Visit note: vacuum pump exhaust, reusable oil mist filter element

The customer runs large oil-sealed vacuum pumps. Their exhaust carries oil mist into the hall, and used filter elements go to waste. They want an element that can be washed and refitted.

**Duty**
- 900 m³/h of air near atmospheric pressure, at 60 to 120 °C, with up to 10 g/m³ of mineral oil.
- Stop at least 98% of 0.3 µm droplets.
- Pressure drop when clean but wet with oil: 0.3 bar at most.
- If it blocks, it must stand 3.5 bar from outside.
- Caught oil must leave by the return tube, not with the clean gas.

**Housing, already built**
- The element stands upright on a dividing plate. Dirty gas surrounds it; clean gas leaves downward through an ISO 200 port, bored 213 mm, with a flat face from 213 to 240 mm.
- An M24 tie rod rises through the port's centre. Its nut presses on top with 6 kN, through a rubber-faced washer 44 mm across. The thread suits any element that fits the room.
- The loose oil return tube has a G1/8 male end and reaches any point inside the port. It is screwed in before the element goes down.
- Room: 330 mm across, 360 mm above the port's face.
- The fitter can't see the rod's tip. The element must find it from 8 mm aside.

**Handling and cleaning**
- 20 kg at most, dry, for one person to lift.
- Blown back in place at up to 0.15 bar. Otherwise soaked in mild alkaline cleaner at 60 °C, cleaned by ultrasound and dried at 150 °C.

**Supply**
About 300 a year, in small lots, from our stainless sheet and machining shop. The lathe has no face-grooving tool, and we can't make filter medium ourselves.

**Design reasoning**

## What the duty asks of the structure

The flow is 900/3600 = 0.25 m³/s. At 10 g/m³ it brings 9 kg/h of oil. Washing, ultrasound and drying at 150 °C set the materials as much as the exhaust does.

The worst load is a blocked element. I size for 4.1 bar, to keep some reserve over the 3.5 asked. On a 250 mm pack that gives 0.41 × π/4 × 250² = 20.1 kN. With the nut's 6 kN, about 26.1 kN runs from top to port.

## Enough area in a 330 mm housing

A plain cylinder filling the whole room, 330 by 360 mm, has 0.37 m². Gas would cross it at 0.67 m/s, with no space left to reach it. Pleats solve both problems.

The pack is 250 mm across and 310 long, with 165 pleats. Each pleat has 34.4 mm of outline, and 299 mm stays clear of the end seals: 165 × 0.0344 × 0.299 = 1.70 m². The gas crosses at 0.15 m/s. A ring 40 mm wide remains round the pack for incoming gas, and the gaps between pleats run from 1.2 mm at the roots to 1.7 mm at the crests.

Glass fibre is the usual coalescing medium, but it would not last through repeated backflow and ultrasound. I choose porous 316L: a guard mesh, 0.4 mm of felt with 2 µm fibres, 0.1 mm with 20 µm fibres, and a drainage mesh inside. The fine fibres catch the mist; the coarse ones and the mesh lead the oil down. We can't make medium, so the pack is bought pleated, with its seam welded along one crest.

## Keeping 26 kN out of the pleats

Felt and mesh can't carry the nut. Posts between the ends could, but they would leave the pleat roots unsupported. A perforated core does both jobs.

Its diameter follows from the port. At 215 mm outside and 210 inside, with a 1 mm outer chamfer, it stands on a ring from 210 to 213 mm, right at the edge of the 213 bore. A narrower core would allow deeper pleats, but would load the flange well inside the port and shrink the outlet.

The core is 304L sheet, 2.5 mm thick, with 630 holes of 12 mm, 34% open. Through a row of 35 holes, (π × 212.5 − 35 × 12) × 2.5 = 619 mm² remains, so the axial stress is 42 MPa. Held round at its ends, a plain tube of this size would buckle inward at about 50 bar; even a quarter of that, to allow for the holes, is three times the 4.1. The core weighs 2.7 kg. A 5 mm wall would bring the element to about 19 kg, close to the 20 allowed, for strength that the core doesn't need.

Sheet can be turret-punched flat, rolled and seam-welded. That asks for a plain margin at the seam and a loose fit at the ends, because a rolled tube isn't truly round.

## Closing 330 pleat ends

Each pleat end is a possible bypass. Welding thin porous folds to a plate would need 330 sound joints. I pot them in filled novolac epoxy instead, oven-cured for use up to 200 °C.

Cap and flange have like cups, 208 to 253 mm across and 7 deep, filled to 6.5. The core stands on the metal floor, so the main load doesn't rely on the resin. The pleats stop 1 mm short of the floor and sit 5.5 mm deep in resin, which allows for uneven ends. The core has 1 mm of play a side round the cup's inner wall, and its end holes dip 2.5 mm into the resin and key there.

## Parting the oil from the gas

Oil running to the edge of a plain outlet could be torn off by the gas. The flange therefore has a gutter between the core and the outlet, 180 to 204 mm across and 10 deep. Oil crosses the potting through the core's lowest holes, falls in, and leaves through a G1/8 port at radius 96.

The gutter holds π × (102² − 90²) × 10 = 72 ml, about 25 seconds of oil. It narrows the outlet to 175 mm. Less the tie rod, the gas leaves at 0.25/0.0236 = 10.6 m/s, a velocity pressure under 1 mbar. I accept that for a separate oil path.

## Finding the rod and sealing the port

The cap's bore is 28 mm, countersunk inside to 46. A 24 mm rod is caught from 23 − 12 = 11 mm aside. The washer seals on the flat floor of a 4 mm recess.

Below, a 212.7 mm pilot centres the flange in the port. An FKM O-ring, 215 × 5, lies in a face groove from 219 to 232.2 mm, 3.8 deep, inside the port's flat face. It is squeezed by about 23% when the metal faces meet. Its 1.9% stretch holds it in the groove during lifting.

## Cap and flange from plate

Both are 304L. The cap starts as a laser-cut disc and the flange as a plasma-cut ring; both are turned. The lathe can't cut face grooves, so cups, gutter and seal groove are milled, with R0.5 in their floors. Spare metal holds each piece for milling: a ring outside the cap and a web in the flange's bore. The flange's outside diameter is 296 mm and its collar's 272.

The cap is 14.5 mm thick inside the core and 3.5 under the cup. With the core 0.5 mm off centre, the lever at that neck is 2.25 mm: 26,100/(2π × 104) × 2.25 × 6/3.5² = 44 MPa.

## Holding the pleats apart

A 304L strip, 3 by 0.3 mm, is bent into one loop for each pleat and crimped over the crests at mid-length. A smooth hoop would hold them in, but not apart.

## Building from the flange up

1. Degrease the metal pieces. Stand the core in the flange's cup, centred to 0.5 mm so that it clears the radius in the floor.
2. Slide the pack over it. Opening by 2 mm on the diameter takes only 0.04 mm a pleat.
3. Crimp the band on and tack its ends to the seam.
4. Pot the flange end and cure it.
5. Turn the stack over into the cap's cup, with the core centred as before. Align bore and pilot in a jig, pot and cure.
6. Check for leaks by bubble point, then fit the O-ring.

All machining comes before assembly, so no chips reach the medium.

## Check against the brief

- **Flow and wet drop, 900 m³/h at 0.3 bar:** to be tested. I estimate 0.2 bar.
- **98% of 0.3 µm droplets:** to be tested. I estimate 99%.
- **Oil by the return tube:** the path is separate; drainage at 9 kg/h is to be tested. A 0.5 mm film stays on the potting, below the top of the cup's inner wall. It works only upright.
- **3.5 bar from outside:** to be tested. At 4.1 bar the core has 42 MPa and the flange an estimated 43. The cap's bore is the weak spot: an estimated 115 MPa with the nut's load, against a yield of about 120 at 200 °C. That margin is too thin for an estimate: before release, the stress round the countersunk bore must be worked out in full, and the cap made thicker there if it reaches the yield. The nut must not exceed 6 kN. The felt needs a collapse test.
- **Temperature, 120 °C in service and 150 °C drying:** epoxy and FKM are chosen for 200 °C; the potting's bond through repeated drying is to be tested.
- **Room, 330 by 360 mm:** met, at 296 by 326.5 above the port.
- **Port, rod, washer and return tube:** met, with 0.15 mm a side at the pilot and 2 mm round the rod.
- **Rod found from 8 mm aside:** met, at 11 mm.
- **20 kg:** met, at 16.6 kg.
- **Washing and 0.15 bar backflow:** to be tested. The pleats have no outer cage, so 0.15 bar is a firm limit.
- **300 a year in our shop:** the methods suit it; pack and O-ring are bought, and the rest needs no face-grooving tool. The hours for milling and potting 300 are still to be worked out.

design.py (build123d, millimetres) builds the pieces and their assembly, and ends with product, the parts list, where each made piece names the folder of its shop programs. Its other words: joins: how the copies of a body hold; flexible: thin and springy; order: each copy with the way it comes from, and how far; part_of: the larger machine; in_place: wound, tied or threaded where it sits; yearly: how many are made in a year; spec: the ratings, loads, sizes and flows of such a product.

FILE: design.py
"""Pleated stainless filter element for the exhaust of an oil-sealed vacuum pump.

It works upright, standing on its flange. The gas goes inward through the pleats and down through the outlet.
The oil runs down the clean side into a gutter round the outlet, and leaves by a drain port of its own.
"""
from functools import cache
from math import atan2, degrees, pi

from build123d import *


# Pleat pack: guard mesh, fibre felt and drainage mesh, folded together as loose layers
PACK_D, PACK_L, PLEATS = 250, 310, 165
MEDIUM_T, ROOT_R = 0.6, 0.6  # guard mesh with felt, and their inside radius at the pleats' roots
MESH_T = 0.9  # drainage mesh: its two flanks fill each pleat, and its roots lie on the core
SEAM_H, SEAM_ANGLE = 5, 231  # the end flanks are pinched together at one crest, and welded along it

# Band: a corrugated strip, crimped over the crests to keep them evenly spaced
BAND_W, BAND_T = 3, 0.3
BAND_FOOT = 120  # radius at which it turns back in each gap

# Perforated core
CORE_D, CORE_T = 215, 2.5  # rolled and seam-welded
HOLE_D, HOLES_ROUND, ROWS = 12, 36, 18  # staggered, a third open
FIRST_ROW = 10  # the end rows dip into the potting, which keys them and lets all oil run off
SEAM_MARGIN = 0.75  # hole pitches from the welded seam to the first hole
LEAD_IN = 1  # chamfer on the core's ends and on the spigots

# Potting cups, alike in cap and flange
POCKET_D, POCKET_DEPTH, POT_DEPTH = 253, 7, 6.5
CORE_PLAY = 1  # a side, between the rolled core and the cup's inner wall
END_FLOAT = 1  # the core stands on the cup's floor; the pleats end short of it, in the resin

# End cap
CAP_D, CAP_T, ROD_HOLE_D = 260, 10.5, 28  # the hole clears an M24 tie rod (ISO 273 coarse)
CAP_H, ROD_LEAD = 18.5, 9  # height over the spigot, and the countersink that finds the rod
RECESS_D, RECESS_FLOOR_D, RECESS_DEPTH = 203, 189, 4
EDGE = 0.5  # chamfer on cap and flange

# Outlet flange
FLANGE_D, FLANGE_T = 296, 10
COLLAR_D, COLLAR_H, COLLAR_FILLET = 272, 8, 1.5
PILOT_D, PILOT_H = 212.7, 4  # centres in the 213 bore of an ISO-K200 or ISO-F200 port (ISO 1609)
OUTLET_D = 175
GUTTER_D, GUTTER_W, GUTTER_DEPTH = 192, 12, 10  # middle diameter; its inner wall keeps the oil out of the outlet
DRAIN_D, DRAIN_PITCH = 9.728, 0.907  # G1/8 (ISO 228) for the housing's oil return
GROOVE_D, GROOVE_W, GROOVE_DEPTH = 219, 6.6, 3.8  # static face seal after ISO 3601-2, on the port's face
GROOVE_LIP, FLOOR_R = 0.2, 0.5  # edge break at the seal groove's lips; radius in the floors of all grooves
SEAL_D, CORD, SEAL_GRIP = 215, 5, 0.2  # free bore and cord; drawn stretched, pressing on the groove's inner wall

SERVICE_BAR, RATED_BAR = 0.5, 4.1  # pressure drop at which it is cleaned, and the rated one
NUT_NEWTONS = 6000  # the tie rod's nut is tightened to 30 N m

CORE_L = PACK_L + 2 * END_FLOAT
ROW_PITCH = (CORE_L - 2 * FIRST_ROW) / (ROWS - 1)
SPIGOT_D = CORE_D - 2 * (CORE_T + CORE_PLAY)
FLANGE_H = FLANGE_T + COLLAR_H
CAP_FLOOR, FLANGE_FLOOR = CAP_T - POCKET_DEPTH, FLANGE_H - POCKET_DEPTH
LENGTH = CAP_FLOOR + CORE_L + FLANGE_FLOOR
PLEAT_ANGLE = 360 / PLEATS
ROOT = Vector(CORE_D / 2 + MESH_T + MEDIUM_T + ROOT_R, 0).rotate(Axis.Z, PLEAT_ANGLE / 2)  # centre of a root's fold
PLEAT_W = 2 * (ROOT.Y - ROOT_R)
CREST = (PACK_D - PLEAT_W) / 2  # centre of a crest's fold


def pleat(half, foot, crest):
    """Parallel flanks, a round crest, and the round root that leads to the next pleat."""
    with BuildLine() as fold:
        rising = Line((foot, -half), (crest, -half))
        falling = Line((crest, half), (foot, half))
        TangentArc(rising @ 1, falling @ 0, tangent=(1, 0))
        TangentArc(falling @ 1, (rising @ 0).rotate(Axis.Z, PLEAT_ANGLE), tangent=(-1, 0))
    return fold.edges()


def star(offset=0, foot=ROOT.X, pinch=SEAM_H):
    """The pleated outline, offset from the pack's outer face. The first pleat ends under the seam."""
    half = PLEAT_W / 2 + offset
    folds = [pleat(half, foot, CREST - pinch)] + [pleat(half, foot, CREST)] * (PLEATS - 1)
    with BuildSketch() as outline:
        make_face([edge.rotate(Axis.Z, k * PLEAT_ANGLE) for k, fold in enumerate(folds) for edge in fold])
    return outline.sketch


@cache
def make_pleat_pack():
    # The wall is guard mesh and felt. The drainage mesh behind it is four fifths air, and is drawn as open passage
    with BuildPart() as pack:
        with BuildSketch():
            add(star())
            with Locations((PACK_D / 2, 0)):
                SlotOverall(2 * SEAM_H, 2 * MEDIUM_T, align=(Align.MAX, Align.CENTER))
            add(star(-MEDIUM_T), mode=Mode.SUBTRACT)
        extrude(amount=PACK_L)
    return pack.part


def make_band():
    with BuildPart() as band:
        with BuildSketch():
            add(star(BAND_T, BAND_FOOT, pinch=0))
            add(star(0, BAND_FOOT, pinch=0), mode=Mode.SUBTRACT)
        extrude(amount=BAND_W)
    return band.part


@cache
def make_core():
    holes = [Rot(Z=-(k + SEAM_MARGIN + row % 2 / 2) * 360 / HOLES_ROUND) * Pos(CORE_D / 2, 0, FIRST_ROW + row * ROW_PITCH) * Rot(Y=90)
             for row in range(ROWS) for k in range(HOLES_ROUND - 1)]
    with BuildPart() as core:
        with BuildSketch(Plane.XZ) as section:
            with Locations((CORE_D / 2, 0)):
                Rectangle(CORE_T, CORE_L, align=(Align.MAX, Align.MIN))
            chamfer(section.vertices().group_by(Axis.X)[-1], LEAD_IN)
        revolve()
        with Locations(holes):
            Hole(HOLE_D / 2, depth=2 * CORE_T)
    return core.part


def face_groove(inner_d, outer_d, face, floor):
    """The section of a ring groove in a face."""
    with BuildSketch() as groove:
        with Locations(((inner_d + outer_d) / 4, (face + floor) / 2)):
            Rectangle((outer_d - inner_d) / 2, abs(face - floor))
        fillet(groove.vertices().group_by(Axis.Y)[0 if floor < face else -1], FLOOR_R)
    return groove.sketch


def make_potting():
    with BuildPart() as potting:
        with BuildSketch(Plane.XZ):
            add(face_groove(SPIGOT_D, POCKET_D, POT_DEPTH, 0))
        revolve()
        add([make_core(), Pos(Z=END_FLOAT) * make_pleat_pack()], mode=Mode.SUBTRACT)
    return potting.part


def make_end_cap():
    with BuildPart() as cap:
        with BuildSketch(Plane.XZ) as section:
            Polygon((ROD_HOLE_D / 2, RECESS_DEPTH), (RECESS_FLOOR_D / 2, RECESS_DEPTH), (RECESS_D / 2, 0), (CAP_D / 2, 0),
                    (CAP_D / 2, CAP_T), (SPIGOT_D / 2, CAP_T), (SPIGOT_D / 2, CAP_H), (ROD_HOLE_D / 2, CAP_H), align=None)
            bore, floor, mouth, spigot, rim = (pair.sort_by(Axis.Y) for pair in section.vertices().group_by(Axis.X))
            chamfer([bore[0], *rim], EDGE)
            chamfer(section.vertices().sort_by_distance(bore[1])[0], ROD_LEAD)
            chamfer(section.vertices().sort_by_distance(spigot[1])[0], LEAD_IN)
            add(face_groove(SPIGOT_D, POCKET_D, CAP_T, CAP_FLOOR), mode=Mode.SUBTRACT)
        revolve()
    return cap.part


def make_outlet_flange():
    with BuildPart() as flange:
        with BuildSketch(Plane.XZ) as section:
            Polygon((OUTLET_D / 2, -PILOT_H), (PILOT_D / 2, -PILOT_H), (PILOT_D / 2, 0), (FLANGE_D / 2, 0), (FLANGE_D / 2, FLANGE_T),
                    (COLLAR_D / 2, FLANGE_T), (COLLAR_D / 2, FLANGE_H), (OUTLET_D / 2, FLANGE_H), align=None)
            outlet, pilot, collar, rim = (pair.sort_by(Axis.Y) for pair in section.vertices().group_by(Axis.X))
            chamfer([*outlet, collar[1], *rim], EDGE)
            chamfer(section.vertices().sort_by_distance(pilot[0])[0], LEAD_IN)
            fillet(section.vertices().sort_by_distance(collar[0])[0], COLLAR_FILLET)
            add([face_groove(SPIGOT_D, POCKET_D, FLANGE_H, FLANGE_FLOOR),
                 face_groove(GUTTER_D - GUTTER_W, GUTTER_D + GUTTER_W, FLANGE_H, FLANGE_H - GUTTER_DEPTH),
                 face_groove(GROOVE_D, GROOVE_D + 2 * GROOVE_W, 0, GROOVE_DEPTH)], mode=Mode.SUBTRACT)
            chamfer(section.vertices().sort_by_distance(((GROOVE_D + GROOVE_W) / 2, 0, 0))[:2], GROOVE_LIP)
        revolve()
        with Locations((GUTTER_D / 2, 0)):
            Hole(DRAIN_D / 2)
    return flange.part


def make_o_ring():
    with BuildPart() as ring:
        Torus((GROOVE_D + CORD) / 2 - SEAL_GRIP, CORD / 2)
    return ring.part


TILT = degrees(atan2((FLANGE_D - CAP_D) / 2, LENGTH - FLANGE_T))
AXIS = Vector(0, 1, 0).rotate(Axis.X, TILT)


def along(distance, angle=0):
    """A place on the axis, measured from the cap's face, and turned about it."""
    return Pos(Z=CAP_D / 2 * AXIS.Y - EDGE * AXIS.Z) * Rot(X=TILT - 90) * Pos(Z=distance) * Rot(Z=angle)


def point(distance, radius=0, angle=0):
    return list((along(distance, angle) * Pos(X=radius)).position)


if __name__ == "__main__":
    potting = make_potting()
    assembly = Compound(children=[
        along(0) * make_end_cap(),  # End cap-1
        along(CAP_FLOOR, SEAM_ANGLE) * make_core(),  # Core-1
        along(CAP_FLOOR + END_FLOAT, SEAM_ANGLE) * make_pleat_pack(),  # Mesh pleat pack-1
        along((LENGTH - BAND_W) / 2, SEAM_ANGLE) * make_band(),  # Band-1
        along(CAP_FLOOR, SEAM_ANGLE) * potting,  # Potting-1
        along(CAP_FLOOR + CORE_L, SEAM_ANGLE) * Rot(X=180) * potting,  # Potting-2
        along(LENGTH) * Rot(X=180) * make_outlet_flange(),  # Outlet flange-1
        along(LENGTH - GROOVE_DEPTH + CORD / 2) * make_o_ring(),  # O-ring-1
    ])

# The fine fibres catch the mist; the coarse ones and the inner mesh lead the oil down
MEDIUM = (f"pleated filter medium {PACK_D} x {CORE_D} x {PACK_L}, {PLEATS} pleats, seam welded at a crest, porous 316L: guard mesh 0.1, "
          f"sintered felt 0.4 of 2 um fibres and 0.1 of 20 um fibres, drainage mesh {MESH_T} (16 an inch) that fills the pleats")
product = {
    "name": "Vacuum pump oil mist filter element",
    "yearly": 300,
    "pieces": {
        "End cap": {"folder": "end_cap", "material": "stainless steel 304L", "finish": "stainless steel"},
        "Outlet flange": {"folder": "outlet_flange", "material": "stainless steel 304L", "finish": "stainless steel"},
        "Core": {"folder": "core", "material": "stainless steel 304L", "finish": "stainless steel"},
        "Band": {"folder": "band", "material": "stainless steel 304L", "finish": "bright stainless steel", "flexible": True},
        "Potting": {"folder": "potting", "material": "cast epoxy", "finish": "#8590a8 plastic"},  # filled novolac, oven-cured, for 200 C
        "Mesh pleat pack": {"bought": MEDIUM, "material": "stainless steel 316L", "finish": "matt stainless steel", "grams": 4650},
        "O-ring": {"bought": f"ORING {SEAL_D}x{CORD}", "material": "rubber FKM"},
    },
    "joins": [
        ["Band-1", "Mesh pleat pack-1", "crimp"],  # its two ends are tacked to the bead of the pack's seam
        *[["Potting-1", copy, "glue"] for copy in ("End cap-1", "Core-1", "Mesh pleat pack-1")],
        *[["Potting-2", copy, "glue"] for copy in ("Outlet flange-1", "Core-1", "Mesh pleat pack-1")],
        ["Core-1", "End cap-1", "glue"],  # the core's faced ends stand on the cups' floors, and the resin is poured round them
        ["Core-1", "Outlet flange-1", "glue"],
        ["O-ring-1", "Outlet flange-1", "press"],  # fitted last; its stretch grips the groove
    ],
    "order": [
        {"group": "potted stack", "steps": [  # built upright; each end is potted and cured with its cup at the bottom
            {"put": ["Outlet flange-1"]},
            {"put": ["Core-1"], "from": list(-AXIS), "travel": 20},
            # The pack opens like a bellows to pass over the core, and springs back onto it.
            {"put": ["Mesh pleat pack-1"], "from": list(-AXIS), "travel": LENGTH},
            {"put": ["Band-1"], "in_place": "wound"},
            {"put": ["Potting-2"], "in_place": "poured"},
            {"put": ["End cap-1"], "from": list(-AXIS), "travel": 20},
            {"put": ["Potting-1"], "in_place": "poured"}]},
        {"put": ["@potted stack"]},
        {"put": ["O-ring-1"], "from": list(AXIS), "travel": 20},
    ],
    "part_of": "oil mist filter of a vacuum pump",  # its housing brings the tie rod, nut, sealing washer of 44 and oil return
    "spec": {
        "mates": [["Outlet flange-1", f"pilot {PILOT_D} and face seal for an ISO200 port", point(LENGTH), list(AXIS)],
                  ["Outlet flange-1", "G1/8", point(LENGTH + PILOT_H, GUTTER_D / 2), list(AXIS)],
                  ["End cap-1", f"tie rod bore {ROD_HOLE_D}", point(RECESS_DEPTH), list(-AXIS)]],
        "wetted": ["End cap-1", "Core-1", "Mesh pleat pack-1", "Band-1", "Potting-1", "Potting-2", "Outlet flange-1", "O-ring-1"],
        "meets": ["air", "mineral oil mist"],
        "bar": RATED_BAR,  # difference across the pleats, from outside
        "range_c": [0, 200],
        "grams": 16600,
        # The core alone carries pressure and nut from the cap to the flange.
        "loads": [{"on": "End cap-1", "newtons": round(RATED_BAR / 10 * pi / 4 * PACK_D**2 + NUT_NEWTONS, -2), "way": list(AXIS)}],
        # The gas crosses the pack, whose pores aren't drawn; the housing's sealing washer shuts the rod hole
        "flows": [{"of": "air with oil mist", "bar": SERVICE_BAR,
                   "in": point(LENGTH / 4, CREST, SEAM_ANGLE + PLEAT_ANGLE / 2), "out": point(LENGTH)},
                  {"of": "mineral oil", "in": point(LENGTH / 4, CREST, SEAM_ANGLE + PLEAT_ANGLE), "out": point(LENGTH, GUTTER_D / 2)}],
    },
}
